**Hand-over: visit to a schools wholesaler, robotics range**

They supply secondary schools and bid each year in one national tender, where the lowest price that passes wins. They want a four-wheel Arduino robot car for programming lessons: 10,000 a year, at 38 euros ex works without cells. Pupils take it apart and rebuild it every term with hand tools.

What it must do:
- Drive at 0.5 m/s or more on a smooth indoor floor, and turn right round in a maze lane 300 mm wide.
- Follow a 20 mm black tape line, and still find it anywhere up to 45 mm to either side.
- Look for obstacles straight ahead and 80 degrees to each side.
- Run for a 45 minute lesson.
- Clear floor cables 10 mm high.
- Some schools will add their own wheel counting: one count per 12 mm of travel, or finer.

What it must fit:
- A storage tray, 300 x 200 x 200 mm inside. Mass 0.9 kg at most, with cells.
- 7.4 V supply from the 18650 cells that schools already charge: 18.4 mm across, 65 to 69 mm long. They come out without tools. Cells put in backwards, or a short in the wiring, must do no harm.
- A controller in the Uno pattern, 68.6 x 53.3 mm, since the lessons are written for it, with Wi-Fi, Bluetooth and infrared control.
- Their stock ultrasonic ranger: board 45 x 20 mm, two 16 mm cans 26 mm apart.

Use is indoors, dry and dusty, 10 to 35 °C.

On our side: we are a small maker of teaching aids. Our moulding machines take nothing longer than about 120 mm, and assembly is hand work at benches, so every different operation costs us.

The designer's answer:

## What the floor and the lane ask

At the 0.9 kg limit the car weighs 8.8 N, or 2.2 N a wheel. I take 65 mm wheels. Rubber on a smooth floor grips at about 0.8, so a tyre slips at 0.8 x 2.2 N x 32.5 mm = 57 N mm. With the weight evenly shared, no manoeuvre can ask more of a drive than that. For 0.5 m/s the wheel must turn at 0.5 / (π x 0.065) = 2.4 turns a second, or 147 rpm.

## Turning without steering

Steered front wheels at 30 degrees of lock on a 116 mm wheelbase turn about a point 116 / tan 30° = 201 mm from the middle of the rear axle. That can't be done in a 300 mm lane. They also need a linkage and one more actuator.

I fix all four wheels and drive each one. The car turns by running its sides against each other. The tyres scrub, which costs current, but one drive repeated four times suits the price and the benches.

## Two floors instead of one

On a single floor, the lane between the motor mountings is 51.6 mm wide. The controller alone needs 53.3 mm. Controller, driver and cells end to end would take 68.6 + 58 + 91 = 218 mm before any sensor.

So there are two decks, 40 mm apart. Drives, motor driver and line sensors sit below; controller, cells and ranger sit above. Controller and battery box stand side by side with a 4 mm gap, 100 mm in all, which sets the 108 mm waist. With 1.5 mm to each tyre and two 27 mm wheels, the car is 165 mm wide.

The decks are 3 mm clear PETG. Acrylic is stiffer but brittle, and only 3.1 mm of deck stands ahead of the outer sensor slots; its broken edges could cut a pupil. PETG is tough and can still be laser-cut. About 3.4 N in the middle of the 143 mm between front and rear pillars bends the upper one up to 0.45 mm, against 0.3 mm in acrylic. Moulded decks would be 228 and 260 mm long, about twice what our machines take, so both are laser-cut. Five brass pillars, tapped M3 at both ends, take the termly rebuilding; screws cut into plastic would wear out.

## A drive that lies along the car

A motor in line with its axle would fill the middle of the car. I lay the motor lengthwise and turn the drive through a right angle with a crown gear. On a 116 mm wheelbase the two motors of a side then lie tail to tail, with about 10 mm between them.

The motor is a bought 130-size brushed type, 5 ohm, about 9,500 rpm at 6 V. The train is 26/8 x 36/9 x 28/17 x 31/14 = 47.4, which gives 200 rpm. At the driver's limit, with 0.9 A in each stalled motor, a wheel gets 78 N mm against the 57 that the tyre can use. Half the ratio would give 39, and the car could stall in mid-turn on a grippy floor. Straight running takes 110 N mm/A x 0.06 A = 7 N mm of the rated 15. Turns take more, so the motors' heat in a maze has to be worked out.

Gears and output shaft are acetal, running dry or lightly greased in ABS halves. The shaft is weakest where its flats begin, 18.3 mm from the wheel's middle. Weight and side grip together give (2.2 x 18.3 + 1.8 x 32.5) N mm / 10 mm³ = about 10 MPa, where acetal yields at some 65. Fatigue at the sharp corner there has still to be worked out.

Each gearmotor is bolted to a sawn aluminium block, 5 x 14 x 24 mm, screwed down from below. At 40,000 drives a year, moulds for the small gears pay for themselves.

## Wheels that pull off, and something to count

The rim pushes onto two flats, and a bead catches in a groove. I estimate 65 N, on or off, without tools. The inner shaft end carries a disc with 20 slots: π x 65 / 20 = 10.2 mm a count. No reader is fitted, so the car runs open loop, which saves four sensors and their wiring.

## Seeing the line and the walls

Five reflex sensors look down through slots in the nose, 11.5 mm above the floor. Lower would read better but would catch cables. They stand 18 mm apart. With three at 21.5 mm and the outer two 50 mm from the centre line, sharp bends would show sooner, but a 20 mm line between about 31 and 40 mm off centre would lie under no sensor. The outer two boards are turned in by 6 degrees, which brings their plugs and leads past the gearboxes.

The ranger sits on a moulded ABS angle on a 9 g servo. The head, about 15 g at 20 mm, reaches 500 degrees a second in 0.05 s with some 1 N mm; the servo is rated at 50. The servo hangs in a separate black PETG plate held by three screws, so a stripped servo comes out as a unit.

## Cells that go in backwards

Two cells in series give 7.4 V. Their moulded box lies on the upper deck, and its lid hooks in at the front and snaps at the tail. Springs take up the 4 mm spread in cell length.

A 5 A fuse and a protection board answer a short. Against reversed cells, resistors guard that board, a diode the controller and a transistor the driver.

A bipolar motor bridge would drop about 2 V, or 2 x 3.8 A = 7.6 W at the limit. I use MOSFET bridges, one for each side, chopped at 1.9 A. The guard transistor then loses 0.12 ohm x 3.8² = 1.7 W, into a small finned heat sink. Hot, and with less than the rated 10 V on its gate, it loses more, so the sink must be calculated for that. On a full pack the car's software must hold the motor pulses to 75%, which gives 8.4 x 0.75 = 6.3 V.

## Leads between the floors

Plug-in jumpers rise through 19 mm holes in the upper deck. Above the heat sink 11.9 mm stays free for them. The ranger's four leads arch high over the deck, which leaves slack for the full pan; the others stay behind its beam.

## Building and rebuilding

The benches build gearmotors, boards and battery box. Driver, drives and line sensors go on the lower deck, then the pillars. The loaded upper deck follows, then the head on its centred servo, jumpers, wheels and cells. Wheels, lid and plugs come off by hand; the screwed joints need a screwdriver, small spanners and a hex key.

## Check against the brief

- Speed: met by calculation at 7.4 V. With the pulses at 75% the loaded wheels run at about 170 rpm, 0.58 m/s. Below a pack voltage of about 6.6 V the car falls short, so the pulses must then rise above 75%; the model still caps them at 75%, and its voltmeter gives the controller no reading.
- Turning in 300 mm: met on size. No deck corner is over 137 mm from the middle, so the car sweeps under 274 mm. Scrub may shift the centre; to be tested.
- Line: met on size. With the sensors 18 mm apart, a 20 mm line always covers the middle of one, out to 2 x 18 + 10 = 46 mm. Midway between two sensors, and at 45 mm, it does so by only 1 mm, so whether a half-covered sensor tells tape from floor is to be tested. Sharp bends show later than with sensors farther out, so the software must remember on which side the line left.
- Looking sideways: met, 90 degrees each way against 80.
- Lesson: 1.6 A x 0.75 h = 1.2 Ah, within a 2 Ah cell; the buyer must say what the schools' cells hold. Turns draw more; to be tested.
- Cables: met on height, 11.5 mm at the sensors on a level floor; driving over them is to be tested.
- Counting: 10.2 mm a count with a reflective sensor; to be tested. A forked light gate doesn't fit, since only 1.1 mm is free between disc and gearbox.
- Tray, 300 x 200 x 200 mm: met. The car is 260 x 165 mm, and 129 mm to its highest rigid part. The ranger's soft leads arch to an estimated 165 mm.
- Mass: met by calculation, about 0.83 kg with cells against 0.9; to be weighed.
- Uno pattern, stock ranger and cells of 65 to 69 mm: met. The boards have the brief's sizes, and the longest cell leaves the springs 5.5 mm, solid at 5.
- Wi-Fi, Bluetooth and infrared: fitted.
- Dust, and 10 to 35 °C: not shown; the boards lie open, so both are to be tested.
- Moulding: met, the longest piece is 95 mm against about 120.
- Reversed cells and shorts: guarded, to be tested. The worst draw is 4.7 A, close under the 5 A fuse, so how long fuse and protection board hold it is to be worked out before release.
- Termly rebuilding with hand tools: to be tested, above all the wheel's push fit. The screws of the servo horn and the gearboxes cut into plastic, and will wear if they are often undone. The horn can stay on, since the head also comes off by two screws with nuts. If pupils are to open the gearboxes every term, which the buyer must say, these need nuts too, sunk into the case, since the motor holder lies against it.
- Price: not costed, and the price of the PETG has to be worked out too. Laser-cut decks, fixed wheels, four equal drives and open-loop running serve it.

Weak spots that stay open: the current chopping is worked out by hand only and needs a bench test. There is no stop button but the battery switch; we must ask the buyer whether that will do.

The model that follows has gearbox screws without nuts. They hold up its release unless the buyer says that the gearboxes stay shut.

design.py (build123d, millimetres) builds the pieces and their assembly, and ends with product, the parts list, where each made piece names the folder of its shop programs. Its other words: bodies: what moves as one, the first standing still; joins: how the copies of a body hold; joints: a tree, each at 0 in the pose drawn; stops: copies that meet at the end of a range; couples: gears, screws, belts and cables; rolls: how it runs on the floor; cables: drawn only; order: each copy with the way it comes from, and how far; show: about six seconds of the product at work; along: threaded on before the wire is fixed; yearly: how many are made in a year; spec: the ratings, loads, sizes and flows of such a product; drives: what moves each axis. Part 1 of 3:

FILE: design.py
"""Four-wheel Arduino two PETG decks, four gearmotors, five line boards and a panning ranger.

x points to the car's left, y to its tail, z up; the origin is on the floor, midway between the axles.
"""

from math import acos, cos, pi, radians, sin, tan

from build123d import *


DRAFT, SHUT_OFF = 0.6, 3.5  # the lean of moulded walls, and of edges where the mould's halves shut on each other
FOOT = (Align.CENTER, Align.CENTER, Align.MIN)
M3_HOLE, M25_HOLE, M2_HOLE, M16_HOLE = 3.2, 2.7, 2.2, 1.8
M3_CUT, M25_CUT, M2_CUT = 3.4, 2.9, 2.4  # the same, cut by laser
WASHER_T, LEAD_IN, TAP_RUN_OUT = 0.5, 0.3, 2

# Wheels
WHEEL_D, WHEEL_W = 65, 27
WHEELBASE, TRACK = 116, 138
AXLE_Z = WHEEL_D / 2
TREAD_PITCHES, TREAD_DEPTH, GROOVE_W, CENTRE_ROW_W = 25, 0.9, 1.5, 7.4
CROWN_DROP, SHOULDER_R = 0.7, 3.6
TYRE_WALL, BEAD_SQUEEZE = 2.6, 0.55
RIM_R, RIM_LIP_R, RIM_RING_R = 26.8, 24.3, 22.6
RIM_BORE_R, RIM_BAND_R = 25.2, 27.6
BAND_HALF = WHEEL_W / 2 - TYRE_WALL
SPOKES, SPOKE_ROOT_W, SPOKE_TIP_W, SPOKE_ROOT_R, DIMPLE_R = 5, 11, 4.2, 9.5, 16.3
SPOKE_BACK, SPOKE_FACE_HUB, SPOKE_FACE_RIM = 8.6, 11.6, 10.4
CUP_R, CUP_FLOOR, CUP_WALL, CAP_R, CAP_TOP = 7.6, 7, 1.6, 4.6, 9.4
HUB_R, HUB_CORE_R, SOCKET_DEPTH, SPOKE_RIB_W = 4.3, 1.7, 7.5, 1.2

# Gearbox, in its own frame: the output shaft along z, the motor toward +x
GEARBOX_X, GEARBOX_H, GEARBOX_W, GEARBOX_WALL = 40.2, 22.5, 18.8, 1.2
NOSE_X, NOSE_R, MOTOR_X, CRADLE_END, CRADLE_HALF = -11.2, 5, 25.6, 36.8, 8.7
MOUNT_X, MOUNT_PITCH = 20, 17.5
MOUNT_HOLES = [(MOUNT_X, s * MOUNT_PITCH / 2) for s in (-1, 1)]
CASE_SCREWS = [(22.7, s * 5.4) for s in (-1, 1)]
CASE_SCREW_D, CASE_SCREW_L, CASE_SCREW_SEAT = 1.7, 12, 7.6
PEGS = [(x, s * y) for x, y in ((-8.2, 8.2), (7.2, 9.3), (23.6, 9.2)) for s in (-1, 1)]
PEG_D, PEG_H = 1.6, 2
LUG_X, LUG_L, LUG_W, HOOK_L, HOOK_T = 30.8, 2.6, 3.6, 0.9, 1
STRAP_T, STRAP_W, STRAP_EYE_W, STRAP_STRETCH = 0.8, 8, 14, 0.4
NOSE_TAB_L, NOSE_TAB_W, NOSE_TAB_T = 5, 5.2, 2.6
HOOK_Z = CRADLE_HALF + STRAP_T + 0.2
SHAFT_D, SHAFT_FLATS, SHAFT_L, FLAT_L, SHAFT_CORE_D = 5.4, 3.7, 37, 8, 1.9  # standard TT gearmotor shaft
RING_Z, RING_DEPTH = 14.5, 0.1  # the groove in each end of the shaft that wheel and disc catch in
JOURNAL_D, SHAFT_TAPER = 5.55, 0.02  # the shaft grows from its inner journal to its wheel, for draft
PUSH_FIT, KNURL_FIT, PIN_FIT, RUNNING_FIT, END_PLAY = 0.01, 0.02, 0.03, 0.15, 0.2
MOTOR_D, MOTOR_FLATS, MOTOR_L, MOTOR_CAP_L = 20, 15, 25, 5  # standard 130 frame
MOTOR_SHAFT_D, MOTOR_SHAFT_L, MOTOR_NOSE_D, MOTOR_TAIL_D = 2, 9.5, 6, 10
STRAP_WINDOW_Z = LUG_X + STRAP_STRETCH - MOTOR_X - MOTOR_L
MOTOR_TAGS = [(MOTOR_X + MOTOR_L - 3, s * 5.4) for s in (-1, 1)]
DISC_D, DISC_T, DISC_HUB_L, DISC_SLOTS, DISC_SLOT_R = 24, 2.5, 3, 20, 9
HOLDER_T, HOLDER_W, HOLDER_H, HOLDER_R, GEARBOX_LIFT = 5, 14, 24, 0.5, 0.75
HOLDER_SCREW_PITCH, HOLDER_THREAD = 8.5, 6

MODULE, PRESSURE_ANGLE, THINNING = 0.5, 20, 0.06
PINION_TEETH, CROWN_TEETH, CROWN_PINION_TEETH = 8, 26, 9
IDLER_TEETH, IDLER_PINION_TEETH = 36, 17
COMPOUND_TEETH, COMPOUND_PINION_TEETH, OUTPUT_TEETH = 28, 14, 31
FAST_SHIFT, SLOW_SHIFT = 0.5, 0.4
# Addendum and dedendum in modules. The teeth are deep, so that each mesh keeps a contact ratio over 1.1 with all bearing play taken up
MOTOR_FORM, FAST_FORM, SLOW_FORM, WHEEL_FORM = (0.85, 1.35), (0.85, 1.5), (1, 1.5), (1.3, 1.25)
PINION_Z = (-0.8, 3.2, 5.2)  # closed end, collar, back, from the shaft's tip
PIN_X, PIN_D, PIN_L = MODULE * (OUTPUT_TEETH + COMPOUND_PINION_TEETH) / 2, 2, 18
PIN_Z = -8.3
CROWN_Z, CROWN_HUB_R = (-5.2, -4.6, -3.5, 1.7, 3.25), 4.2  # hub, disc, pinion, sleeve, top
IDLER_Z = (-1, 1.2, 5.3)  # wheel, pinion, top
COMPOUND_Z = (3.3, 4.8, 8.05)  # wheel, pinion, top
OUTPUT_Z = (5.4, 7.9, 8.1)  # wheel, collar, top
CROWN_R, CROWN_TOOTH_Z, CROWN_BACKLASH = (6.2, 7.2), (-2.85, -1.72), 0.14  # the face teeth: inside and outside, root and tip
STAGES = {"compound": -OUTPUT_TEETH / COMPOUND_PINION_TEETH, "idler": -COMPOUND_TEETH / IDLER_PINION_TEETH,
          "crown": -IDLER_TEETH / CROWN_PINION_TEETH, "rotor": CROWN_TEETH / PINION_TEETH}
HUB_END = GEARBOX_X + SHAFT_L / 2 - SOCKET_DEPTH - TRACK / 2

# Decks
SHEET_T, PILLAR_L, PILLAR_AF, PILLAR_THREAD = 3, 40, 5, 7
DECK_W, WAIST_W, SIDE_EAR_L, DECK_CORNER_R = 150, 108, 36, 2
LOWER_TAIL_W = 134
NOSE_Y, NOSE_EAR_Y, TAIL_Y, TAIL_EAR_Y, UPPER_NOSE_Y = -127, -91, 133, 98, -95
BOW_RISE, BOW_CORNER_R, UPPER_NOSE_R = 19, 14, 8
LOWER_TOP = AXLE_Z - GEARBOX_H / 2 - GEARBOX_LIFT
LOWER_Z = LOWER_TOP - SHEET_T
UPPER_Z = LOWER_TOP + PILLAR_L
UPPER_TOP = UPPER_Z + SHEET_T
PILLARS = [(0, -42), (66, 0), (-66, 0), (50, 101), (-50, 101)]
CABLE_HOLE_D, FRONT_HOLE, REAR_HOLE = 19, (32, -45), (29, 92)

# Boards: each lies on nylon spacers
BOARD_T, SPACER_L, PITCH, HEADER_PIN, CONTACT_GRIP, LEAD_HOLE = 1.6, 2.5, 2.54, 0.64, 0.04, 1
HEADER_BASE, HEADER_REACH, SOCKET_H, PLUG_L, ELBOW_Z, ELBOW_L = 2.5, 6, 8.5, 14, 4.2, 1.5
LINE_W, LINE_L, LINE_SENSOR_Y, LINE_HOLE_Y, LINE_HEADER_Y = 14, 32, 4.8, 23.3, 29.7
LINE_TRIMMER = (-3.1, 15)
LINE_PITCH, LINE_FRONT_Y, FAN_X, FAN_Y, FAN_ANGLE = 18, -120.5, 36.5, -120, 6  # the outer sensors stand one more pitch out
LINE_PLACES = [(-FAN_X, FAN_Y, -FAN_ANGLE), *[(k * LINE_PITCH, LINE_FRONT_Y, 0) for k in (-1, 0, 1)], (FAN_X, FAN_Y, FAN_ANGLE)]
SENSOR_FACE_Z, SENSOR_EYE_PITCH = 11.5, 5.5
SENSOR_LEADS = [(x * SENSOR_EYE_PITCH / 2, y * PITCH / 2) for x in (-1, 1) for y in (-1, 1)]
BUZZER_BOARD, BUZZER_AT = (14, 32), (-30.5, -96)
BUZZER_Y, BUZZER_HOLE_Y, BUZZER_HEADER_Y = 7, 17.3, 29.7
RECEIVER_BOARD, RECEIVER_AT = (16, 23), (40, -96)
RECEIVER_HOLES, RECEIVER_Y, RECEIVER_HEADER_Y = [(-4.2, 5.4), (4.2, 5.4)], 10.5, 20.7

# Controller and shield: Arduino Uno outline, holes and headers, x from the USB end
UNO_L, UNO_W, UNO_AT = 68.6, 53.3, (-47.8, 51.6)
UNO_HOLES = [(13.97, 2.54), (15.24, 50.8), (66.04, 7.62), (66.04, 35.56)]
UNO_STRIPS = {"high": (10, 30.23, 50.8), "low": (8, 54.61, 50.8), "power": (8, 36.83, 2.54), "analogue": (6, 57.15, 2.54)}
JACK_Y, JACK_FACE, JACK_L, JACK_AXIS, USB_Y, USB_FACE = 7.6, -2.6, 14, 6.5, 38.1, -6.3
JACK_SLOTS = [(9.6, JACK_Y, 90), (3.6, JACK_Y, 90), (6.6, 2.9, 0)]
BARREL_D, BARREL_IN, BARREL_OUT, PLUG_BODY_L = 5.5, 9, 5, 28  # 5.5 x 2.1 barrel plug
TERMINAL_L, TERMINAL_Z, TERMINAL_PITCH, TERMINAL_WIRE_Z = 10, (-3, 11.5), 5, 2
STACKING_BASE = 2 * HEADER_BASE  # keeps the shield's solder joints off the USB socket
SHIELD_START, SHIELD_RISE = 2, BOARD_T + SOCKET_H + STACKING_BASE
BLOCK_AT, BLOCK_COLUMNS = (42, 44), 7
SPARE_ROW_AT, DRIVE_ROW_AT, RANGER_ROW_AT, RADIO_AT = (25, 7.6), (24, 46.5), (20, 42.5), (11.5, 38)
WIFI_AT, DIP_SWITCH_AT = (56.5, 18.5), (60.5, 42.5)

# Motor driver, in the middle of the lower deck
DRIVER_W, DRIVER_L = 52, 58
DRIVER_HOLES = [(x, y) for x in (-22, 22) for y in (-25, 25)]
SINK_Y, SINK_HOLE_Z = 13, 19
TRANSISTOR_BODY, TRANSISTOR_TAB, TRANSISTOR_FOOT_Z, TRANSISTOR_LEAD_Y, TRANSISTOR_LEAD_HOLE = (10.2, 4.7, 9.2), (2.5, 16), 6.3, -3.05, 1.2  # TO-220F
SINK_W, SINK_D, SINK_H, SINK_BASE, SINK_FINS, SINK_FIN_T = 23, 15, 24, 4, 4, 2
MOTOR_SOCKET_X, MOTOR_SOCKET_Y, MOTOR_SOCKET_PITCH, SUPPLY_SOCKET_AT = 22, -4, 12, (-13.3, -23.5)
CONTROL_ROW_AT, METER_ROW_AT = (7, -25.5), (17, 15)
XH_PITCH, XH_H, XH_PLUG_TOP = 2.5, 7, 9.8  # JST XH
VH_PITCH, VH_W, VH_BASE, VH_PIN, VH_HOLE, VH_PIN_TOP, VH_PLUG_TOP, VH_WIRE_Y = 3.96, 7.86, 3.2, 1.14, 1.7, 10.9, 16.5, -1.3  # JST VH

# Voltmeter on the upper tail
METER_AT, METER_HOLES, METER_PINS_X = (-5, 110), [(-18, 0), (18, 0)], 13
DIGIT_PITCH, SEGMENT_PITCH = 7.3, 4.2

# Servo and head; the head's frame has its origin on the pan axis, on top of the horn
PAN_X, PAN_Y = 5.5, -69
SERVO_L, SERVO_W, SERVO_OFFSET, SERVO_EAR_SPAN, SERVO_SCREW_PITCH = 22.5, 12.2, 5.3, 32, 28  # 9 g micro servo
SERVO_BELOW, SERVO_EAR_T, SERVO_TOP, SERVO_DOME, SPLINE_D, SPLINE_TOP = 16, 2.4, 6.7, 10.7, 4.8, 13.9
SERVO_SEAMS, SERVO_CASE_SCREWS = (-11.5, -1.5), (9.2, 19.4)
SERVO_Y, SERVO_Z = PAN_Y - SERVO_OFFSET, UPPER_TOP + SHEET_T
SERVO_PLATE_W, SERVO_PLATE_L, PLATE_HOLE_X, PLATE_HOLE_PITCH = 31, 40, -10, 14
SERVO_PLATE_HOLES = [(PLATE_HOLE_X, SERVO_Y + k * PLATE_HOLE_PITCH) for k in (-1, 0, 1)]
HORN_TOP, HORN_ARM_T, HORN_SCREW_X, HORN_FLOOR = 15.8, 1.6, 11, 0.9
HEAD_Z = SERVO_Z + HORN_TOP
HEAD_W, HEAD_H, NECK_W, NECK_H, HEAD_FRONT, HEAD_BACK = 51, 37, 33, 9, -8.5, 5
BRACKET_T, HEEL_R, WINDOW_W, WINDOW_Z = 2.5, 3.75, 20, (6.5, 17.5)
HORN_ACCESS_D = 5  # lets the horn's screw through the foot
RANGER_L, RANGER_W, RANGER_Z, CAN_PITCH, CAN_D, CAN_L, RANGER_PINS_Y = 45, 20, 23.3, 26, 16, 12, -8.3  # HC-SR04
GAUZE_D, GAUZE_Z = 12.6, 10.7
RANGER_HOLES = [(x, y) for x in (-20.5, 20.5) for y in (-8.2, 8.2)]

# Battery box, in its own frame: y from the front wall
BOX_W, BOX_L, BOX_H, BOX_SEAM, BOX_AT = 43, 91, 23, 15, (31, -20)
BOX_WALL, BOX_CORNER_R, BOX_SCREW_Z, BOX_PAD_Z = 1.4, 2, 2.1, 2.6
BOX_SCREWS = [(x, y) for x in (-12, 12) for y in (20, 62)]
CELL_D, CELL_L, CELL_X, CELL_Z = 18.4, 65, 9.9, 12.2  # 18650 cells
CONTACT_T, CONTACT_W, CONTACT_H, CONTACT_SHOULDER, CONTACT_EYE = 0.5, 15, 16.8, 1.5, (4.3, 15.2)
PIP_D, PIP_H, FLARE_W, FLARE_ROOT, FLARE_L, FLARE_ANGLE = 4, 1.4, 7, 0.5, 2, 20
SLOT_PLAY, SLOT_LIP, STAKE_W, STAKE_T, STAKE_PEG = 0.1, 1.3, 1.9, 0.8, 0.9
# The spring presses 5 N on a 65 mm cell and 15 N on a 69 mm one, and is solid at 5; its stout wire has 24 milliohms
SPRING_D, SPRING_WIRE, SPRING_COILS, SPRING_FITTED, SPRING_FREE = 11, 0.9, 2.5, 9.5, 11.5
PARTITION_T, BAY_START, SADDLE_PITCH, WIRE_WAY_W, WIRE_WAY_Z = 1.2, 2.3, 26, 2.2, 5.5
BAY_END = BAY_START + 2 * CONTACT_T + PIP_H + CELL_L + SPRING_FITTED
BRIDGE_CONTACT, END_CONTACT = ([-CELL_X, CELL_X], (0, WIRE_WAY_Z - BOX_WALL)), ([0], CONTACT_EYE)  # poles and eye
LID_START, LID_TAB_W, LID_TAB_Z, LID_SLOT_Z, LID_PLAY = 1.65, 11, 18.6, (17, 20.1), 0.15
LATCH_W, LATCH_Z, LATCH_BARB, TONGUE_T, TONGUE_GAP = 12, (16.7, 19.7), 0.7, 1.2, 1.6
BOX_HOLLOW, LID_HOLLOW = (-1, BOX_SEAM - BOX_WALL, BOX_WALL), (1, BOX_H - BOX_SEAM - BOX_WALL, 0)  # way, depth and start; the lid is open at the front
THUMB_LIP_W, THUMB_LIP_L, SEAM_CHAMFER = 18, 4, 0.3
SWITCH_X, SWITCH_Z, SWITCH_FACE = -12.8, 9.5, BOX_L - BOX_WALL - 0.1
SWITCH_SIZE, SWITCH_TRAVEL, KNOB, KNOB_OUT, SWITCH_LUG_PITCH, SWITCH_LUG_L = (12.7, 6.35, 6.6), 2.3, 2.8, 5.08, 4.7, 3.96  # C&K 1101
GUARD_SIZE, GUARD_Z = (36, 2.2, 6), 1.5 * BOX_WALL  # the cells' protection board stands above the partition's round root
FUSE_D, FUSE_L, FUSE_LEAD_D, FUSE_BEND_R, FUSE_SETBACK = 2.8, 7.1, 0.64, 2, 4  # axial fuse, PICO size
LEAD_HOLE_AT, LEAD_HOLE_D, TIE_W = (16, 6.5), 3.6, 2.5

# Each drive: name, side (+1 left), end (+1 rear), and how far its first spoke stands behind the top
DRIVES = [("front left", 1, -1, 40), ("front right", -1, -1, 10), ("rear left", 1, 1, 55), ("rear right", -1, 1, 25)]
HOLDERS = [(side * (GEARBOX_X - (GEARBOX_W + HOLDER_T) / 2), end * (WHEELBASE / 2 - MOUNT_X)) for _, side, end, _ in DRIVES]


# ---------------------------------------------------------------- sketches that several pieces share

def polar(r, angle):
    return r * cos(angle), r * sin(angle)


def row(count, pitch=PITCH):
    return [(k - (count - 1) / 2) * pitch for k in range(count)]


def two_flats(d, flats):
    with BuildSketch() as sketch:
        Circle(d / 2)
        Rectangle(d + 1, flats, mode=Mode.INTERSECT)
    return sketch.sketch


def gear_radii(teeth, shift, form):
    """Base, root and tip circle."""
    pitch_r, (addendum, dedendum) = MODULE * teeth / 2, form
    return pitch_r * cos(radians(PRESSURE_ANGLE)), pitch_r + MODULE * (shift - dedendum), pitch_r + MODULE * (shift + addendum)


def tooth_angle(teeth, shift, r):
    """Half the angle that an involute tooth spans at radius r."""
    pitch_r, pressure = MODULE * teeth / 2, radians(PRESSURE_ANGLE)
    thickness, roll = MODULE * (pi / 2 + 2 * shift * tan(pressure)) - THINNING, acos(min(pitch_r * cos(pressure) / r, 1))
    return thickness / (2 * pitch_r) + tan(pressure) - pressure - tan(roll) + roll


def spur_outline(teeth, shift, form, gap_first=False):
    """Involute teeth about the origin; a tooth, or else a gap, faces +x."""
    base_r, root_r, tip_r = gear_radii(teeth, shift, form)
    foot_r = max(base_r, root_r)

    def half_angle(r):
        return tooth_angle(teeth, shift, r)

    with BuildSketch() as tooth:
        with BuildLine():
            for side in (-1, 1):
                ThreePointArc([polar(r, side * half_angle(r)) for r in (foot_r, (foot_r + tip_r) / 2, tip_r)])
            RadiusArc(polar(tip_r, half_angle(tip_r)), polar(tip_r, -half_angle(tip_r)), tip_r)
            Polyline([polar(r, side * half_angle(foot_r)) for r, side in ((foot_r, -1), (root_r - 0.2, -1), (root_r - 0.2, 1), (foot_r, 1))])
        make_face()
    with BuildSketch() as sketch:
        Circle(root_r)
        with PolarLocations(0, teeth, start_angle=180 / teeth * gap_first):
            add(tooth.sketch)
    return sketch.sketch


def level(z):
    return Plane.XY.offset(z)


def placed(x, y, z=0, turn=0):
    return Pos(x, y, z) * Rot(0, 0, turn)


def lead_in(d, z, inward, size=LEAD_IN):
    """The chamfer at the mouth of a bore, which runs up (1) or down (-1) from z."""
    with BuildPart() as cone:
        with Locations(Plane((0, 0, z), z_dir=(0, 0, inward))):
            Cone(d / 2 + size, d / 2 - size, 2 * size, align=FOOT)
    return cone.part


def shaft_d(z):
    """The output shaft's diameter between its inner flats and its wheel."""
    return JOURNAL_D + SHAFT_TAPER * (z + SHAFT_L / 2 - FLAT_L)


# ---------------------------------------------------------------- decks

def deck_bow(ear_y, tip_y, width=DECK_W):
    """The round end of a deck, with the two ears that stand beyond the wheels."""
    corner_y = tip_y - BOW_RISE * (1 if tip_y > 0 else -1)
    with BuildSketch() as sketch:
        with BuildLine():
            Polyline((-width / 2, corner_y), (-width / 2, ear_y), (width / 2, ear_y), (width / 2, corner_y))
            ThreePointArc((width / 2, corner_y), (0, tip_y), (-width / 2, corner_y))
        make_face()
        fillet([v for v in sketch.vertices() if abs(v.Y - corner_y) < 0.01], BOW_CORNER_R)
    face = sketch.face()
    return face if face.normal_at().Z > 0 else -face


def deck_outline(front_y, bows):
    """Both decks have the waist, an ear between the wheels on each side, and the tail's bow."""
    with BuildSketch() as sketch:
        with Locations((0, (front_y + TAIL_EAR_Y) / 2)):
            Rectangle(WAIST_W, TAIL_EAR_Y - front_y)
        Rectangle(DECK_W, SIDE_EAR_L)
        add(bows)
        fillet([v for v in sketch.vertices() if any(abs(v.Y - y) < 0.01 for y in (NOSE_EAR_Y, -SIDE_EAR_L / 2, SIDE_EAR_L / 2, TAIL_EAR_Y))], DECK_CORNER_R)
        if corners := [v for v in sketch.vertices() if abs(v.Y - UPPER_NOSE_Y) < 0.01]:
            fillet(corners, UPPER_NOSE_R)
    return sketch.sketch


def make_lower_deck():
    outline = deck_outline(NOSE_EAR_Y, [deck_bow(NOSE_EAR_Y, NOSE_Y), deck_bow(TAIL_EAR_Y, TAIL_Y, LOWER_TAIL_W)])
    with BuildPart() as deck:
        with BuildSketch():
            add(outline)
            with Locations(*PILLARS, *DRIVER_HOLES, *[placed(x, y, 0, turn) * Pos(0, LINE_HOLE_Y) for x, y, turn in LINE_PLACES]):
                Circle(M3_CUT / 2, mode=Mode.SUBTRACT)
            # Slots that the line sensors look through
            for x, y, turn in LINE_PLACES:
                with Locations(placed(x, y, 0, turn) * Pos(0, LINE_SENSOR_Y)):
                    SlotOverall(15, 7.4, mode=Mode.SUBTRACT)
            with Locations(*HOLDERS), GridLocations(0, HOLDER_SCREW_PITCH, 1, 2):
                Circle(M3_CUT / 2, mode=Mode.SUBTRACT)
            # Slots that clear the encoder discs
            with GridLocations(2 * (GEARBOX_X - SHAFT_L / 2 + FLAT_L - DISC_T / 2), WHEELBASE, 2, 2):
                SlotOverall(12, DISC_T + 2, rotation=90, mode=Mode.SUBTRACT)
        extrude(amount=SHEET_T)
    return deck.part


def make_upper_deck():
    outline = deck_outline(UPPER_NOSE_Y, [deck_bow(TAIL_EAR_Y, TAIL_Y)])
    with BuildPart() as deck:
        with BuildSketch():
            add(outline)
            with Locations(*PILLARS, *SERVO_PLATE_HOLES, Pos(*BUZZER_AT) * Pos(0, BUZZER_HOLE_Y)):
                Circle(M3_CUT / 2, mode=Mode.SUBTRACT)
            for at, holes in ((BOX_AT, BOX_SCREWS), (RECEIVER_AT, RECEIVER_HOLES), (METER_AT, METER_HOLES)):
                with Locations(at), Locations(*holes):
                    Circle(M3_CUT / 2, mode=Mode.SUBTRACT)
            with Locations(placed(*UNO_AT, 0, -90)), Locations(*UNO_HOLES):
                Circle(M25_CUT / 2, mode=Mode.SUBTRACT)
            with Locations(*[(s * x, y) for x, y in (FRONT_HOLE, REAR_HOLE) for s in (-1, 1)]):
                Circle(CABLE_HOLE_D / 2, mode=Mode.SUBTRACT)
            # The servo and the nuts under its plate hang through the deck
            with Locations((PAN_X, SERVO_Y)):
                RectangleRounded(SERVO_W + 1.5, SERVO_EAR_SPAN + 2, 1.5, mode=Mode.SUBTRACT)
        extrude(amount=SHEET_T)
    return deck.part


def tapped_hole(thread):
    """M3 upward from z = 0, with its countersink and the tap drill's run-out."""
    with BuildPart() as hole:
        with BuildSketch(Plane.XZ):
            Polygon((0, 0), (1.7, 0), (1.5, 0.2), (1.5, thread), (1.25, thread), (1.25, thread + TAP_RUN_OUT), (0, thread + TAP_RUN_OUT + 0.75), align=None)
        revolve(axis=Axis.Z)
    return hole.part


def make_motor_holder():
    """Stands on the lower deck, and carries a gearmotor on its side, just clear of the deck."""
    thread = tapped_hole(HOLDER_THREAD)
    with BuildPart() as holder:
        with BuildSketch():
            RectangleRounded(HOLDER_T, HOLDER_W, HOLDER_R)
        extrude(amount=HOLDER_H)
        with BuildSketch(Plane.YZ):
            with Locations((0, AXLE_Z - LOWER_TOP)), GridLocations(0, MOUNT_PITCH, 1, 2):
                Circle(M3_HOLE / 2)
        extrude(amount=HOLDER_T, both=True, mode=Mode.SUBTRACT)
        # M3 for the screws that come up through the deck
        with GridLocations(0, HOLDER_SCREW_PITCH, 1, 2):
            add(thread, mode=Mode.SUBTRACT)
    return holder.part


def make_pillar():
    thread = tapped_hole(PILLAR_THREAD)
    with BuildPart() as pillar:
        with BuildSketch():
            RegularPolygon(PILLAR_AF / 2, 6, major_radius=False)
        extrude(amount=PILLAR_L)
        # M3 at both ends
        with Locations(Pos(), Pos(0, 0, PILLAR_L) * Rot(180, 0, 0)):
            add(thread, mode=Mode.SUBTRACT)
    return pillar.part


# ---------------------------------------------------------------- gearmotor

def gearbox_room():
    """The hollow of a gearbox half, open toward z = 0: gear room, motor cradle, and the notch for the motor's nose."""
    half, depth = GEARBOX_H / 2 - GEARBOX_WALL, GEARBOX_W / 2 - GEARBOX_WALL
    with BuildPart() as room:
        with BuildSketch() as plan:
            side = [(NOSE_X + GEARBOX_WALL, -half), (MOUNT_X - 2.7, -half), (MOUNT_X - 2.7, -6), (MOUNT_X + 0.6, -6), (MOUNT_X + 0.6, -3.3),
                    (MOTOR_X - GEARBOX_WALL, -3.3)]
            Polygon(*side, *[(x, -y) for x, y in reversed(side)], align=None)
            fillet(plan.vertices().group_by(Axis.X)[0], NOSE_R - GEARBOX_WALL)
            fillet([v for v in plan.vertices() if v.X > 0], 1)
        extrude(amount=depth)
        draft([f for f in room.faces() if abs(f.normal_at().Z) < 0.1], Plane.XY, DRAFT)
        fillet(room.edges().group_by(Axis.Z)[-1], GEARBOX_WALL / 2)
        with Locations(*PEGS[:4]):
            Cone(1.8, 1.9, depth, align=FOOT, mode=Mode.SUBTRACT)
        with BuildPart():
            extrude(Plane.YZ.offset(MOTOR_X - 1) * two_flats(MOTOR_D + 0.1, MOTOR_FLATS + 0.1), amount=MOTOR_L)
            with BuildSketch():
                with Locations((MOTOR_X - 0.08, 0)):
                    Rectangle(CRADLE_END - MOTOR_X + 3, 30, align=(Align.MIN, Align.CENTER))
            extrude(amount=GEARBOX_W / 2, taper=DRAFT, mode=Mode.INTERSECT)
        with Locations(Plane.YZ.offset(MOTOR_X)):
            Cylinder((MOTOR_NOSE_D + 0.1) / 2, 4)
        split(bisect_by=Plane.XY)
    return room.part


def hook_window():
    """The core reaches through the cradle here, and forms the underside of the strap's hook."""
    with BuildPart() as window:
        with Locations((LUG_X, 0, MOTOR_FLATS / 2 - 1)):
            Box(HOOK_L + 0.5, LUG_W + 1, HOOK_Z - MOTOR_FLATS / 2 + 1, align=(Align.MAX, Align.CENTER, Align.MIN))
    return window.part


def gearbox_shell():
    """What both halves share; the parting lies at z = 0."""
    room, window = gearbox_room(), hook_window()
    with BuildPart() as shell:
        with BuildSketch() as plan:
            with Locations(((NOSE_X + MOTOR_X) / 2, 0)):
                Rectangle(MOTOR_X - NOSE_X, GEARBOX_H)
            fillet(plan.vertices().group_by(Axis.X)[0], NOSE_R)
        extrude(amount=GEARBOX_W / 2, taper=DRAFT)
        fillet([e for e in shell.edges().group_by(Axis.Z)[-1] if e.center().X < MOTOR_X - 1], 0.6)
        # Half of the eye on the nose
        with BuildSketch():
            with Locations((NOSE_X + 1, 0)):
                RectangleRounded(NOSE_TAB_L + 1, NOSE_TAB_W, 0.8, align=(Align.MAX, Align.CENTER))
            with Locations((NOSE_X - NOSE_TAB_L / 2, 0)):
                Circle(1.3, mode=Mode.SUBTRACT)
        extrude(amount=NOSE_TAB_T / 2)
        with BuildPart():
            extrude(Plane.YZ.offset(MOTOR_X - 1) * two_flats(GEARBOX_H - 0.2, 2 * CRADLE_HALF), amount=MOTOR_L)
            with BuildSketch():
                Rectangle(2 * CRADLE_END, 30)
            extrude(amount=GEARBOX_W / 2, taper=DRAFT, mode=Mode.INTERSECT)
        add([room, window], mode=Mode.SUBTRACT)
        # Lug and hook for the strap
        with BuildSketch(Plane.XZ):
            top = HOOK_Z + HOOK_T
            Polygon((LUG_X, CRADLE_HALF), (LUG_X + LUG_L, CRADLE_HALF), (LUG_X + LUG_L - 1.4, top), (LUG_X - HOOK_L, top), (LUG_X - HOOK_L, HOOK_Z),
                    (LUG_X, HOOK_Z), align=None)
        extrude(amount=LUG_W / 2, both=True)
        with Locations(*MOUNT_HOLES):
            Cone(M3_HOLE / 2 + 0.085, M3_HOLE / 2, GEARBOX_W / 2, align=FOOT, mode=Mode.SUBTRACT)
    return shell.part


def make_gearbox_case():
    """The inner half: it carries the pin, the pegs and the screws' threads."""
    shell, floor = gearbox_shell(), GEARBOX_W / 2 - GEARBOX_WALL
    journal_mouth, pin_mouth = lead_in(shaft_d(IDLER_Z[0]) + RUNNING_FIT, -IDLER_Z[0], 1), lead_in(PIN_D - PIN_FIT, -CROWN_Z[0], 1)
    with BuildPart() as case:
        add(shell)
        # Bosses that the idler and the crown gear rest on; the crown's sets the depth of its mesh
        for x, r, top in ((0, 3.9, -IDLER_Z[0]), (PIN_X, 2.4, -CROWN_Z[0])):
            with Locations((x, 0, top)):
                Cone(r - 0.08, r, floor - top, align=FOOT)
        Cone((shaft_d(0) + RUNNING_FIT) / 2, (shaft_d(-GEARBOX_W / 2) + RUNNING_FIT) / 2, GEARBOX_W / 2, align=FOOT, mode=Mode.SUBTRACT)
        add(journal_mouth, mode=Mode.SUBTRACT)
        with Locations((PIN_X, 0)):
            Cylinder((PIN_D - PIN_FIT) / 2, -PIN_Z, align=FOOT, mode=Mode.SUBTRACT)
            add(pin_mouth, mode=Mode.SUBTRACT)
        with Locations(*CASE_SCREWS):
            Cylinder(0.4 * CASE_SCREW_D, CASE_SCREW_L - CASE_SCREW_SEAT + 1.6, align=FOOT, mode=Mode.SUBTRACT)
        with Locations(level(-PEG_H)), Locations(*PEGS):
            Cone(PEG_D / 2 - 0.3, PEG_D / 2, PEG_H, align=FOOT)
    return case.part


def make_gearbox_cover():
    """The outer half, with the pip that takes the pin's end, and the screws' heads."""
    shell, floor, pin_hole = gearbox_shell(), GEARBOX_W / 2 - GEARBOX_WALL, PIN_D + 0.06
    journal_mouth, pin_mouth = lead_in(JOURNAL_D + RUNNING_FIT, floor, 1), lead_in(pin_hole, floor, 1)
    with BuildPart() as cover:
        add(shell)
        with Locations((PIN_X, 0, GEARBOX_W / 2)):
            Cone(2.1, 2, 1.6, align=FOOT)
        with Locations((PIN_X, 0)):
            Cylinder(pin_hole / 2, PIN_Z + PIN_L + END_PLAY, align=FOOT, mode=Mode.SUBTRACT)
            add(pin_mouth, mode=Mode.SUBTRACT)
        Cylinder((JOURNAL_D + RUNNING_FIT) / 2, GEARBOX_W / 2, align=FOOT, mode=Mode.SUBTRACT)
        add(journal_mouth, mode=Mode.SUBTRACT)
        with Locations(*CASE_SCREWS):
            Cone(1.03, 0.95, CASE_SCREW_SEAT, align=FOOT, mode=Mode.SUBTRACT)
        with Locations(level(CASE_SCREW_SEAT)), Locations(*CASE_SCREWS):
            Cylinder(1.75, GEARBOX_W / 2, align=FOOT, mode=Mode.SUBTRACT)
        with Locations(*PEGS):
            Cylinder(PEG_D / 2 + 0.05, PEG_H + 0.4, align=FOOT, mode=Mode.SUBTRACT)
    return cover.part


def make_motor_pinion():
    """Pressed on until the shaft's tip meets the closed end. The knurl carries the torque, so the fit is light."""
    (end, collar, back), bore = PINION_Z, MOTOR_SHAFT_D - KNURL_FIT
    mouth = lead_in(bore, back, -1)
    with BuildPart() as pinion:
        extrude(level(end) * spur_outline(PINION_TEETH, FAST_SHIFT, MOTOR_FORM), amount=collar - end)
        with Locations((0, 0, collar)):
            Cylinder(MOTOR_SHAFT_D / 2 + 1.2, back - collar, align=FOOT)
        Cylinder(bore / 2, back, align=FOOT, mode=Mode.SUBTRACT)
        add(mouth, mode=Mode.SUBTRACT)
    return pinion.part


def face_tooth(r):
    """The section of a crown tooth at radius r: the rack that rolls on the motor's pinion there."""
    roll_r, base_r = r * PINION_TEETH / CROWN_TEETH, gear_radii(PINION_TEETH, FAST_SHIFT, MOTOR_FORM)[0]
    thickness = 2 * roll_r * (pi / PINION_TEETH - tooth_angle(PINION_TEETH, FAST_SHIFT, roll_r)) - CROWN_BACKLASH
    flank = [(thickness / 2 - (roll_r + z) * tan(acos(base_r / roll_r)), z) for z in CROWN_TOOTH_Z]
    with BuildSketch(Plane.YZ.offset(r)) as section:
        Polygon(*flank, *[(-y, z) for y, z in reversed(flank)], align=None)
    return section.sketch


def make_crown_gear():
    """Face teeth for the motor's pinion, and the pinion that drives the idler. The sleeve keeps the compound gear off the motor's pinion."""
    hub, disc, pinion, sleeve, top = CROWN_Z
    inside, outside, root_z = CROWN_R[0] - 0.1, CROWN_R[1], CROWN_TOOTH_Z[0]
    sections, mouth = [face_tooth(CROWN_R[0]), face_tooth(outside + 0.05)], lead_in(PIN_D + RUNNING_FIT, hub, 1)
    with BuildPart() as gear:
        with BuildSketch(Plane.XZ):
            Polygon((0, hub), (CROWN_HUB_R, hub), (CROWN_HUB_R, disc), (outside, disc), (outside, root_z), (inside, root_z), (inside, pinion), (0, pinion), align=None)
        revolve(axis=Axis.Z)
        with BuildPart(mode=Mode.PRIVATE) as tooth:
            loft(sections, ruled=True)
        with PolarLocations(0, CROWN_TEETH, start_angle=180 / CROWN_TEETH):
            add(tooth.part)
        Cylinder(outside, GEARBOX_W, mode=Mode.INTERSECT)
        extrude(level(pinion) * spur_outline(CROWN_PINION_TEETH, FAST_SHIFT, FAST_FORM), amount=sleeve - pinion)
        with Locations((0, 0, sleeve)):
            Cylinder(gear_radii(CROWN_PINION_TEETH, FAST_SHIFT, FAST_FORM)[1], top - sleeve, align=FOOT)
        Cylinder((PIN_D + RUNNING_FIT) / 2, GEARBOX_W, mode=Mode.SUBTRACT)
        add(mouth, mode=Mode.SUBTRACT)
    return gear.part


def make_idler_gear():
    """Runs free on the output shaft, whose taper its bore follows."""
    wheel, pinion, top = IDLER_Z
    narrow, wide = (shaft_d(z) + RUNNING_FIT for z in (wheel, top))
    mouth = lead_in(wide, top, -1)
    with BuildPart() as gear:
        extrude(level(wheel) * spur_outline(IDLER_TEETH, -FAST_SHIFT, WHEEL_FORM), amount=pinion - wheel)
        extrude(level(pinion) * spur_outline(IDLER_PINION_TEETH, SLOW_SHIFT, SLOW_FORM), amount=top - pinion)
        with Locations((0, 0, wheel)):
            Cone(narrow / 2, wide / 2, top - wheel, align=FOOT, mode=Mode.SUBTRACT)
        add(mouth, mode=Mode.SUBTRACT)
    return gear.part


def make_compound_gear():
    """Runs free on the pin, above the crown gear."""
    wheel, pinion, top = COMPOUND_Z
    mouth = lead_in(PIN_D + RUNNING_FIT, wheel, 1)
    with BuildPart() as gear:
        extrude(level(wheel) * spur_outline(COMPOUND_TEETH, -SLOW_SHIFT, WHEEL_FORM, gap_first=True), amount=pinion - wheel)
        extrude(level(pinion) * spur_outline(COMPOUND_PINION_TEETH, SLOW_SHIFT, SLOW_FORM, gap_first=True), amount=top - pinion)
        Cylinder((PIN_D + RUNNING_FIT) / 2, GEARBOX_W, mode=Mode.SUBTRACT)
        add(mouth, mode=Mode.SUBTRACT)
    return gear.part


def catch_ring():
    """The groove in a shaft's end, and the bead in the socket that takes it; both flanks are ramps"""
    with BuildPart() as ring:
        with BuildSketch(Plane.XZ):
            floor = SHAFT_D / 2 - RING_DEPTH
            Polygon((floor, 0.3), (floor, -0.3), (floor + 2 * RING_DEPTH, -1.1), (floor + 2 * RING_DEPTH, 1.1), align=None)
        revolve(axis=Axis.Z)
    return ring.part


def shaft_socket(depth, bead_z):
    """Barely tight on the shaft, so that it pushes on by hand: the flats drive, and the bead holds. The shaft enters at z = 0."""
    ring, section = catch_ring(), two_flats(SHAFT_D - PUSH_FIT, SHAFT_FLATS - PUSH_FIT)
    with BuildPart() as socket:
        extrude(section, amount=depth)
        Cone(SHAFT_D / 2 + LEAD_IN, SHAFT_FLATS / 2 - 0.2, 0.7, align=FOOT)
        with Locations((0, 0, bead_z)):
            add(ring, mode=Mode.SUBTRACT)
    return socket.part


def make_output_shaft():
    (wheel, collar, top), ring = OUTPUT_Z, catch_ring()
    with BuildPart() as shaft:
        with Locations((0, 0, FLAT_L - SHAFT_L / 2)):
            Cone(JOURNAL_D / 2, shaft_d(wheel) / 2, wheel + SHAFT_L / 2 - FLAT_L, align=FOOT)
        Cylinder(JOURNAL_D / 2, SHAFT_L / 2 - FLAT_L, align=FOOT)
        for way in (-1, 1):
            extrude(level(way * (SHAFT_L / 2 - FLAT_L)) * two_flats(SHAFT_D, SHAFT_FLATS), amount=FLAT_L, dir=(0, 0, way))
        ends = shaft.edges().group_by(Axis.Z)
        chamfer(ends[0] + ends[-1], LEAD_IN)
        with Locations((0, 0, -RING_Z), (0, 0, RING_Z)):
            add(ring, mode=Mode.SUBTRACT)
        extrude(level(wheel) * spur_outline(OUTPUT_TEETH, -SLOW_SHIFT, WHEEL_FORM), amount=collar - wheel)
        with Locations((0, 0, collar)):
            Cylinder(3.8, top - collar, align=FOOT)
        # Cored from both ends, to keep the wall even
        with Locations(*[Plane((0, 0, way * SHAFT_L / 2), z_dir=(0, 0, -way)) for way in (-1, 1)]):
            Cone(SHAFT_CORE_D / 2 + 0.1, SHAFT_CORE_D / 2 - 0.1, SHAFT_L / 2 - 1, align=FOOT, mode=Mode.SUBTRACT)
    return shaft.part


def make_motor_strap():
    """Goes over the motor's tail and is stretched onto the hooks of both halves. z = 0 is the motor's tail, the legs point to -z."""
    with BuildPart() as strap:
        with BuildSketch(Plane.XZ):
            for grow, mode in ((STRAP_T, Mode.ADD), (0, Mode.SUBTRACT)):
                with BuildSketch(mode=mode) as bow:
                    with Locations((0, grow)):
                        Rectangle(2 * (CRADLE_HALF + grow), 3 - STRAP_WINDOW_Z + grow, align=(Align.CENTER, Align.MAX))
                    fillet(bow.vertices().group_by(Axis.Y)[-1], 2 + grow)
        extrude(amount=STRAP_EYE_W / 2, both=True)
        with BuildSketch(level(STRAP_T)):
            Rectangle(GEARBOX_H, STRAP_W)
            Circle(STRAP_EYE_W / 2 - 0.1)
            Circle(MOTOR_TAIL_D / 2 + 0.1, mode=Mode.SUBTRACT)
        extrude(amount=-MOTOR_L - 5, mode=Mode.INTERSECT)
        with Locations((0, 0, STRAP_WINDOW_Z)):
            Box(GEARBOX_H, LUG_W + 0.4, LUG_L + 1, align=FOOT, mode=Mode.SUBTRACT)
    return strap.part


def make_encoder_disc():
    """Its face lies on the shaft's shoulder, its hub away from the gearbox."""
    socket = shaft_socket(DISC_T + DISC_HUB_L, RING_Z - SHAFT_L / 2 + FLAT_L)
    with BuildPart() as disc:
        with BuildSketch():
            Circle(DISC_D / 2)
            with PolarLocations(DISC_SLOT_R, DISC_SLOTS):
                Rectangle(3.4, 1.3, mode=Mode.SUBTRACT)
        extrude(amount=DISC_T)
        with Locations((0, 0, DISC_T)):
            Cone(4.3, 4.2, DISC_HUB_L, align=FOOT)
        add(socket, mode=Mode.SUBTRACT)
    return disc.part


def make_motor_can():
    """The shaft points to +z from the front face at z = 0; the flats face x."""
    with BuildPart() as can:
        extrude(Rot(0, 0, 90) * two_flats(MOTOR_D, MOTOR_FLATS), amount=MOTOR_CAP_L - MOTOR_L)
        fillet(can.edges().group_by(Axis.Z)[-1], 0.6)
        Cylinder(MOTOR_NOSE_D / 2, 1.6, align=FOOT)
        with Locations((0, 0, MOTOR_CAP_L - MOTOR_L)):
            Cylinder(6.7, MOTOR_L - MOTOR_CAP_L - 1, align=FOOT, mode=Mode.SUBTRACT)
        Cylinder(MOTOR_SHAFT_D / 2 + 0.03, MOTOR_L, mode=Mode.SUBTRACT)
    return can.part


def make_motor_cap():
    """The end cap with the brushes and the two solder tags."""
    with BuildPart() as cap:
        extrude(Pos(0, 0, -MOTOR_L) * Rot(0, 0, 90) * two_flats(MOTOR_D, MOTOR_FLATS), amount=MOTOR_CAP_L)
        fillet(cap.edges().group_by(Axis.Z)[0], 1.5)
        with Locations((0, 0, -MOTOR_L - 2)):
            Cylinder(MOTOR_TAIL_D / 2, 2, align=FOOT)
        with Locations(*[(MOTOR_FLATS / 2, y, MOTOR_X - x) for x, y in MOTOR_TAGS]):
            Box(3.6, 1.8, 0.5)
        Cylinder(MOTOR_SHAFT_D / 2 + 0.03, 3 * MOTOR_L, mode=Mode.SUBTRACT)
    return cap.part


def make_motor_rotor():
    """The shaft is knurled where the pinion sits, and is drawn plain"""
    with BuildPart() as rotor:
        with BuildSketch(Plane.XZ):
            r, tail, brushes = MOTOR_SHAFT_D / 2, -MOTOR_L - 2.6, MOTOR_CAP_L - MOTOR_L + END_PLAY
            Polygon((0, tail), (r, tail), (r, brushes), (2.2, brushes), (2.2, -15), (6.3, -15), (6.3, -4), (2.2, -4), (2.2, -1.2), (r, -1.2),
                    (r, MOTOR_SHAFT_L - LEAD_IN), (r - LEAD_IN, MOTOR_SHAFT_L), (0, MOTOR_SHAFT_L), align=None)
        revolve(axis=Axis.Z)
    return rotor.part


# ---------------------------------------------------------------- wheel: axis along z, the outer face up

def rim_dish():
    """The recess of the outer face, with the cup round the hub cap."""
    with BuildPart() as dish:
        with BuildSketch(Plane.XZ):
            Polygon((0, CAP_TOP), (CAP_R - 0.5, CAP_TOP), (CAP_R, CAP_TOP - 0.5), (CAP_R + 0.1, CUP_FLOOR), (CUP_R - 0.3, CUP_FLOOR),
                    (CUP_R, SPOKE_FACE_HUB - 0.4), (CUP_R + 0.4, SPOKE_FACE_HUB),
                    (SPOKE_ROOT_R + 2, SPOKE_FACE_HUB), (RIM_RING_R - 0.5, SPOKE_FACE_RIM), (RIM_LIP_R - 0.3, SPOKE_FACE_RIM), (RIM_LIP_R, WHEEL_W / 2 - 0.4),
                    (RIM_LIP_R + 0.4, WHEEL_W / 2), (0, WHEEL_W / 2), align=None)
        revolve(axis=Axis.Z)
    return dish.part

def make_rim():
    face, lean, dish = WHEEL_W / 2, tan(radians(DRAFT)), rim_dish()
    cup_back, socket_top = CUP_FLOOR - CUP_WALL, HUB_END + SOCKET_DEPTH
    socket = shaft_socket(SOCKET_DEPTH, SOCKET_DEPTH - SHAFT_L / 2 + RING_Z)
    with BuildPart() as rim:
        # Barrel with the band that lies between the tyre's beads, face plate, cup and hub
        with BuildSketch(Plane.XZ):
            Polygon((0, HUB_END), (HUB_R - 0.2, HUB_END), (HUB_R + 0.05, cup_back), (CUP_R + CUP_WALL - 0.3, cup_back), (CUP_R + CUP_WALL, SPOKE_BACK),
                    (RIM_BORE_R - (face + SPOKE_BACK) * lean, SPOKE_BACK), (RIM_BORE_R, -face), (RIM_R - 0.3, -face), (RIM_R, 0.5 - face), (RIM_R, -BAND_HALF),
                    (RIM_BAND_R - 2 * BAND_HALF * lean, -BAND_HALF), (RIM_BAND_R, BAND_HALF), (RIM_R, BAND_HALF), (RIM_R, face - 0.5), (RIM_R - 0.5, face),
                    (0, face), align=None)
        revolve(axis=Axis.Z)
        add(dish, mode=Mode.SUBTRACT)
        # Windows between the spokes
        with BuildSketch(level(SPOKE_BACK)) as windows:
            Circle(RIM_RING_R)
            with PolarLocations(0, SPOKES):
                Polygon((0, -SPOKE_ROOT_W / 2), (SPOKE_ROOT_R, -SPOKE_ROOT_W / 2), (RIM_RING_R + 0.5, -SPOKE_TIP_W / 2), (RIM_RING_R + 0.5, SPOKE_TIP_W / 2),
                        (SPOKE_ROOT_R, SPOKE_ROOT_W / 2), (0, SPOKE_ROOT_W / 2), align=None, mode=Mode.SUBTRACT)
            Circle(SPOKE_ROOT_R + 1.7, mode=Mode.SUBTRACT)
            fillet(windows.vertices(), 0.7)
        extrude(amount=SPOKE_FACE_HUB - SPOKE_BACK, mode=Mode.SUBTRACT)
        # A dimple in each spoke, and a stud in the cup at its root
        with Locations((0, 0, SPOKE_FACE_RIM + 0.1)), PolarLocations(DIMPLE_R, SPOKES):
            Cone(0.7, 1, 1, align=FOOT, mode=Mode.SUBTRACT)
        with Locations((0, 0, CUP_FLOOR)), PolarLocations((CAP_R + CUP_R) / 2, SPOKES):
            Cone(0.7, 0.55, 1, align=FOOT)
        # A rib behind each spoke
        with BuildPart(mode=Mode.PRIVATE) as rib:
            with BuildSketch(Plane.XZ):
                Polygon((CUP_R + 0.8, SPOKE_BACK - 2.8), (RIM_BORE_R, SPOKE_BACK - 2.8), (RIM_BORE_R, SPOKE_BACK), (CUP_R + 0.8, SPOKE_BACK), align=None)
            extrude(amount=SPOKE_RIB_W / 2, both=True)
        with PolarLocations(0, SPOKES):
            add(rib.part)
        # Socket for the shaft's flats with its lead-in, and the core above it
        with Locations((0, 0, HUB_END)):
            add(socket, mode=Mode.SUBTRACT)
        with Locations((0, 0, socket_top)):
            Cone(HUB_CORE_R, HUB_CORE_R - 0.2, CAP_TOP - CUP_WALL - socket_top, align=FOOT, mode=Mode.SUBTRACT)
    return rim.part


def make_tyre():
    r, face, bead = WHEEL_D / 2, WHEEL_W / 2, RIM_R - BEAD_SQUEEZE
    with BuildPart() as tyre:
        with BuildSketch(Plane.XZ) as section:
            with BuildLine():
                Polyline((r - CROWN_DROP, -face), (bead, -face), (bead, -BAND_HALF), (r - TYRE_WALL - 0.3, -BAND_HALF))
                Polyline((r - CROWN_DROP, face), (bead, face), (bead, BAND_HALF), (r - TYRE_WALL - 0.3, BAND_HALF))
                ThreePointArc((r - CROWN_DROP, -face), (r, 0), (r - CROWN_DROP, face))
                ThreePointArc((r - TYRE_WALL - 0.3, -BAND_HALF), (r - TYRE_WALL, 0), (r - TYRE_WALL - 0.3, BAND_HALF))
            make_face()
            fillet(section.vertices().group_by(Axis.X)[-1], SHOULDER_R)
            fillet([v for v in section.vertices() if abs(v.X - (r - TYRE_WALL - 0.3)) < 0.01], 1.6)
            # Three grooves run round the tread
            with Locations((r - TREAD_DEPTH, 0)):
                Rectangle(2, GROOVE_W - 0.5, align=(Align.MIN, Align.CENTER), mode=Mode.SUBTRACT)
            with Locations(*[(r - TREAD_DEPTH - 0.2, s * CENTRE_ROW_W) for s in (-1, 1)]):
                Rectangle(2, GROOVE_W, align=(Align.MIN, Align.CENTER), mode=Mode.SUBTRACT)
        revolve(axis=Axis.Z)
        # Chevron grooves part the two centre rows into blocks
        with BuildPart(mode=Mode.PRIVATE) as chevron:
            with BuildSketch(Plane.YZ.offset(r - TREAD_DEPTH - 0.05)):
                half, sweep = GROOVE_W / 2 + 0.15, 1.9
                Polygon((-sweep - half, 0), (sweep - half, -CENTRE_ROW_W), (sweep + half, -CENTRE_ROW_W), (half - sweep, 0), (sweep + half, CENTRE_ROW_W),
                        (sweep - half, CENTRE_ROW_W), align=None)
            extrude(amount=2)
        with PolarLocations(0, TREAD_PITCHES):
            add(chevron.part, mode=Mode.SUBTRACT)
        # Straight grooves run out on both shoulders
        with BuildPart(mode=Mode.PRIVATE) as notches:
            with BuildSketch(Plane.XZ):
                floor = [(r - TREAD_DEPTH - 0.25, CENTRE_ROW_W), (r - TREAD_DEPTH - 0.45, face), (r + 1, face), (r + 1, CENTRE_ROW_W)]
                for s in (-1, 1):
                    Polygon(*[(x, s * z) for x, z in floor[::-s]], align=None)
            extrude(amount=GROOVE_W / 2 + 0.1, both=True)
        with PolarLocations(0, TREAD_PITCHES, start_angle=-1):
            add(notches.part, mode=Mode.SUBTRACT)
    return tyre.part


# ---------------------------------------------------------------- servo and head

def make_servo_plate():
    with BuildPart() as plate:
        with BuildSketch():
            with Locations((0, SERVO_Y)):
                RectangleRounded(SERVO_PLATE_W, SERVO_PLATE_L, 1)
            with Locations((PAN_X, SERVO_Y)):
                Rectangle(SERVO_W + 0.5, SERVO_L + 0.5, mode=Mode.SUBTRACT)
                with GridLocations(0, SERVO_SCREW_PITCH, 1, 2):
                    Circle(M2_CUT / 2, mode=Mode.SUBTRACT)
            with Locations(*SERVO_PLATE_HOLES):
                Circle(M3_CUT / 2, mode=Mode.SUBTRACT)
        extrude(amount=SHEET_T)
    return plate.part


def make_servo_case():
    """The origin lies on the output axis, level with the underside of the ears."""
    with BuildPart() as case:
        with BuildSketch(level(-SERVO_BELOW)):
            with Locations((0, -SERVO_OFFSET)):
                RectangleRounded(SERVO_W, SERVO_L, 0.8)
        extrude(amount=SERVO_BELOW + SERVO_TOP)
        with BuildSketch():
            with Locations((0, -SERVO_OFFSET)):
                RectangleRounded(SERVO_W, SERVO_EAR_SPAN, 0.8)
                with GridLocations(0, SERVO_SCREW_PITCH, 1, 2):
                    Circle(M2_HOLE / 2, mode=Mode.SUBTRACT)
                with GridLocations(0, SERVO_EAR_SPAN, 1, 2):
                    Rectangle(1.1, 3, mode=Mode.SUBTRACT)
        extrude(amount=SERVO_EAR_T)
        # Gear cap
        with BuildSketch(level(SERVO_TOP)):
            Circle(5.8)
            with Locations((0, -6)):
                Circle(2.8)
        extrude(amount=SERVO_DOME - SERVO_TOP)
        with Locations((0, 0, SERVO_TOP)):
            Cylinder(SPLINE_D / 2 + 0.05, SERVO_DOME, align=FOOT, mode=Mode.SUBTRACT)
        # Seams between bottom, middle and top, and the heads of the four screws that close them
        with BuildSketch(*[level(z) for z in SERVO_SEAMS]), Locations((0, -SERVO_OFFSET)):
            Rectangle(SERVO_W + 1, SERVO_L + 1)
            RectangleRounded(SERVO_W - 0.4, SERVO_L - 0.4, 0.6, mode=Mode.SUBTRACT)
        extrude(amount=0.2, mode=Mode.SUBTRACT)
        with BuildSketch(level(-SERVO_BELOW)), Locations((0, -SERVO_OFFSET)), GridLocations(*SERVO_CASE_SCREWS, 2, 2):
            Circle(1.15)
            Circle(0.95, mode=Mode.SUBTRACT)
            Rectangle(1.2, 0.3)
            Rectangle(0.3, 1.2)
        extrude(amount=0.5, mode=Mode.SUBTRACT)
    return case.part


def make_servo_output():
    with BuildPart() as output:
        with Locations((0, 0, SERVO_TOP + 0.1)):
            Cylinder(SPLINE_D / 2, SPLINE_TOP - SERVO_TOP - 0.1, align=FOOT)
        with Locations((0, 0, SPLINE_TOP)):
            Hole(0.78, 5.2)
    return output.part


def make_servo_horn():
    """It keys on the servo's 21-tooth spline, which is drawn as a tight round seat"""
    hub_z = SERVO_DOME + 0.4
    with BuildPart() as horn:
        with Locations((0, 0, hub_z)):
            Cylinder(3.5, HORN_TOP - hub_z, align=FOOT)
        with BuildSketch(level(HORN_TOP - HORN_ARM_T)):
            SlotOverall(30, 4.6)
            with GridLocations(2 * HORN_SCREW_X, 0, 2, 1):
                Circle(M16_HOLE / 2, mode=Mode.SUBTRACT)
        extrude(amount=HORN_ARM_T)
        Cylinder(SPLINE_D / 2 - 0.02, SPLINE_TOP, align=FOOT, mode=Mode.SUBTRACT)
        with Locations((0, 0, HORN_TOP)):
            CounterBoreHole(M2_HOLE / 2, 2.2, HORN_TOP - SPLINE_TOP - HORN_FLOOR)
    return horn.part


def bracket_openings():
    """The window for the ranger's plug, and the holes for its four screws."""
    with BuildSketch() as sketch:
        with Locations((0, sum(WINDOW_Z) / 2)):
            RectangleRounded(WINDOW_W, WINDOW_Z[1] - WINDOW_Z[0], 1)
        with Locations((0, RANGER_Z)), Locations(*RANGER_HOLES):
            Circle(M16_HOLE / 2)
    return sketch.sketch


def bracket_foot_holes():
    """For the horn's two screws, and between them a way to its centre screw."""
    with BuildPart() as holes:
        with BuildSketch(Plane.XZ), Locations((0, HEAD_FRONT + BRACKET_T)):
            Circle(HORN_ACCESS_D / 2)
            with GridLocations(2 * HORN_SCREW_X, 0, 2, 1):
                Circle(M16_HOLE / 2)
        extrude(amount=-BRACKET_T)
    return holes.part


def make_ranger_bracket():
    """One angle with a round heel: the upright carries the ranger, the foot lies on the horn. Drawn lying on the upright's back; y is up in the head."""
    foot_l, lean = HEAD_BACK - HEAD_FRONT - BRACKET_T, tan(radians(DRAFT))
    openings, foot_holes = bracket_openings(), bracket_foot_holes()
    with BuildPart() as bracket:
        with BuildSketch(Plane.YZ) as section:
            Polygon((0, -foot_l), (BRACKET_T - foot_l * lean, -foot_l), (BRACKET_T, 0), (HEAD_H, 0), (HEAD_H, BRACKET_T), (0, BRACKET_T), align=None)
            for corner, r in (((0, BRACKET_T), HEEL_R), ((BRACKET_T, 0), HEEL_R - BRACKET_T)):
                fillet(section.vertices().sort_by_distance(corner)[0], r)
        extrude(amount=HEAD_W / 2, both=True)
        # Wide behind the ranger, narrow at neck and foot
        with BuildPart(mode=Mode.INTERSECT):
            with BuildSketch() as outline:
                with Locations((0, NECK_H)):
                    Rectangle(HEAD_W, HEAD_H - NECK_H, align=(Align.CENTER, Align.MIN))
                Rectangle(NECK_W, NECK_H, align=(Align.CENTER, Align.MIN))
                fillet([v for v in outline.vertices() if v.Y > 1], 1)
            extrude(amount=BRACKET_T)
            with BuildSketch(Plane.XZ) as plan:
                half = NECK_W / 2
                Polygon((-half, 0), (foot_l * lean - half, -foot_l), (half - foot_l * lean, -foot_l), (half, 0), align=None)
                fillet(plan.vertices().group_by(Axis.Y)[0], 1)
            extrude(amount=-NECK_H)
        extrude(openings, amount=BRACKET_T, mode=Mode.SUBTRACT)
        add(foot_holes, mode=Mode.SUBTRACT)
    return bracket.part


def make_ranger_board():
    with BuildPart() as board:
        with BuildSketch():
            RectangleRounded(RANGER_L, RANGER_W, 0.6)
            with Locations(*RANGER_HOLES):
                Circle(M16_HOLE / 2, mode=Mode.SUBTRACT)
        extrude(amount=BOARD_T)
        # Header and chips on the back
        with Locations(Pos(0, RANGER_PINS_Y) * Rot(180, 0, 0)):
            add(make_pin_row(4))
        with Locations((-13, 0, -1.5), (0, 2, -1.5), (13, 0, -1.5)):
            Box(4, 8.6, 1.5, align=FOOT)
    return board.part


def make_ranger_can():
    with BuildPart() as can:
        Cylinder(CAN_D / 2, CAN_L, align=FOOT)
        fillet(can.edges().sort_by(Axis.Z)[-1], 0.6)
        with BuildSketch(Plane.XZ):
            Polygon((0, CAN_L - 2.6), (3.4, CAN_L - 2), (3.5, CAN_L - 3.5), (GAUZE_D / 2, CAN_L - 3.5), (GAUZE_D / 2, CAN_L), (0, CAN_L), align=None)
        revolve(axis=Axis.Z, mode=Mode.SUBTRACT)
    return can.part


def make_ranger_gauze():
    """The black wire gauze in a can's mouth."""
    with BuildPart() as gauze:
        Cylinder(GAUZE_D / 2, 0.3, align=FOOT)
    return gauze.part


def make_ranger_crystal():
    with BuildPart() as crystal:
        with BuildSketch():
            SlotOverall(10.5, 3.8)
        extrude(amount=3.4)
        fillet(crystal.edges().group_by(Axis.Z)[-1], 0.4)
        with BuildSketch():
            SlotOverall(11.3, 4.6)
        extrude(amount=0.6)
    return crystal.part


# ---------------------------------------------------------------- battery box

def box_room(way, depth, start, end=BOX_L - BOX_WALL):
    """The hollow of box or lid, or a length of it, from the seam, with a round corner between walls and floor."""
    with BuildPart() as room:
        with BuildSketch(level(BOX_SEAM)):
            with Locations((0, start)):
                RectangleRounded(BOX_W - 2 * BOX_WALL, end - start, BOX_CORNER_R - 1, align=(Align.CENTER, Align.MIN))
        extrude(amount=way * depth, taper=DRAFT)
        fillet(room.edges().group_by(Axis.Z)[0 if way < 0 else -1], BOX_WALL / 2)
    return room.part


def cross_rib(y, height, sides=(-1, 1)):
    """A wall across the box, with a way for the centre tap's wire. On the given sides it is rounded into floor and walls."""
    way, depth, _ = BOX_HOLLOW
    half, reach = PARTITION_T / 2 - depth * tan(radians(DRAFT)), 2 * BOX_WALL
    bays = [box_room(way, depth, *sorted((y + side * half, y + side * 3 * reach))) for side in sides]
    with BuildPart() as rib:
        with BuildSketch(level(BOX_WALL)):
            with Locations(*[(0, y + side * reach / 2) for side in sides]):
                Rectangle(BOX_W - 2 * BOX_WALL + 0.4, reach)
            with Locations((0, y)):
                Rectangle(WIRE_WAY_W, 3 * reach, mode=Mode.SUBTRACT)
        extrude(amount=height - BOX_WALL, taper=DRAFT)
        add(bays, mode=Mode.SUBTRACT)
    return rib.part
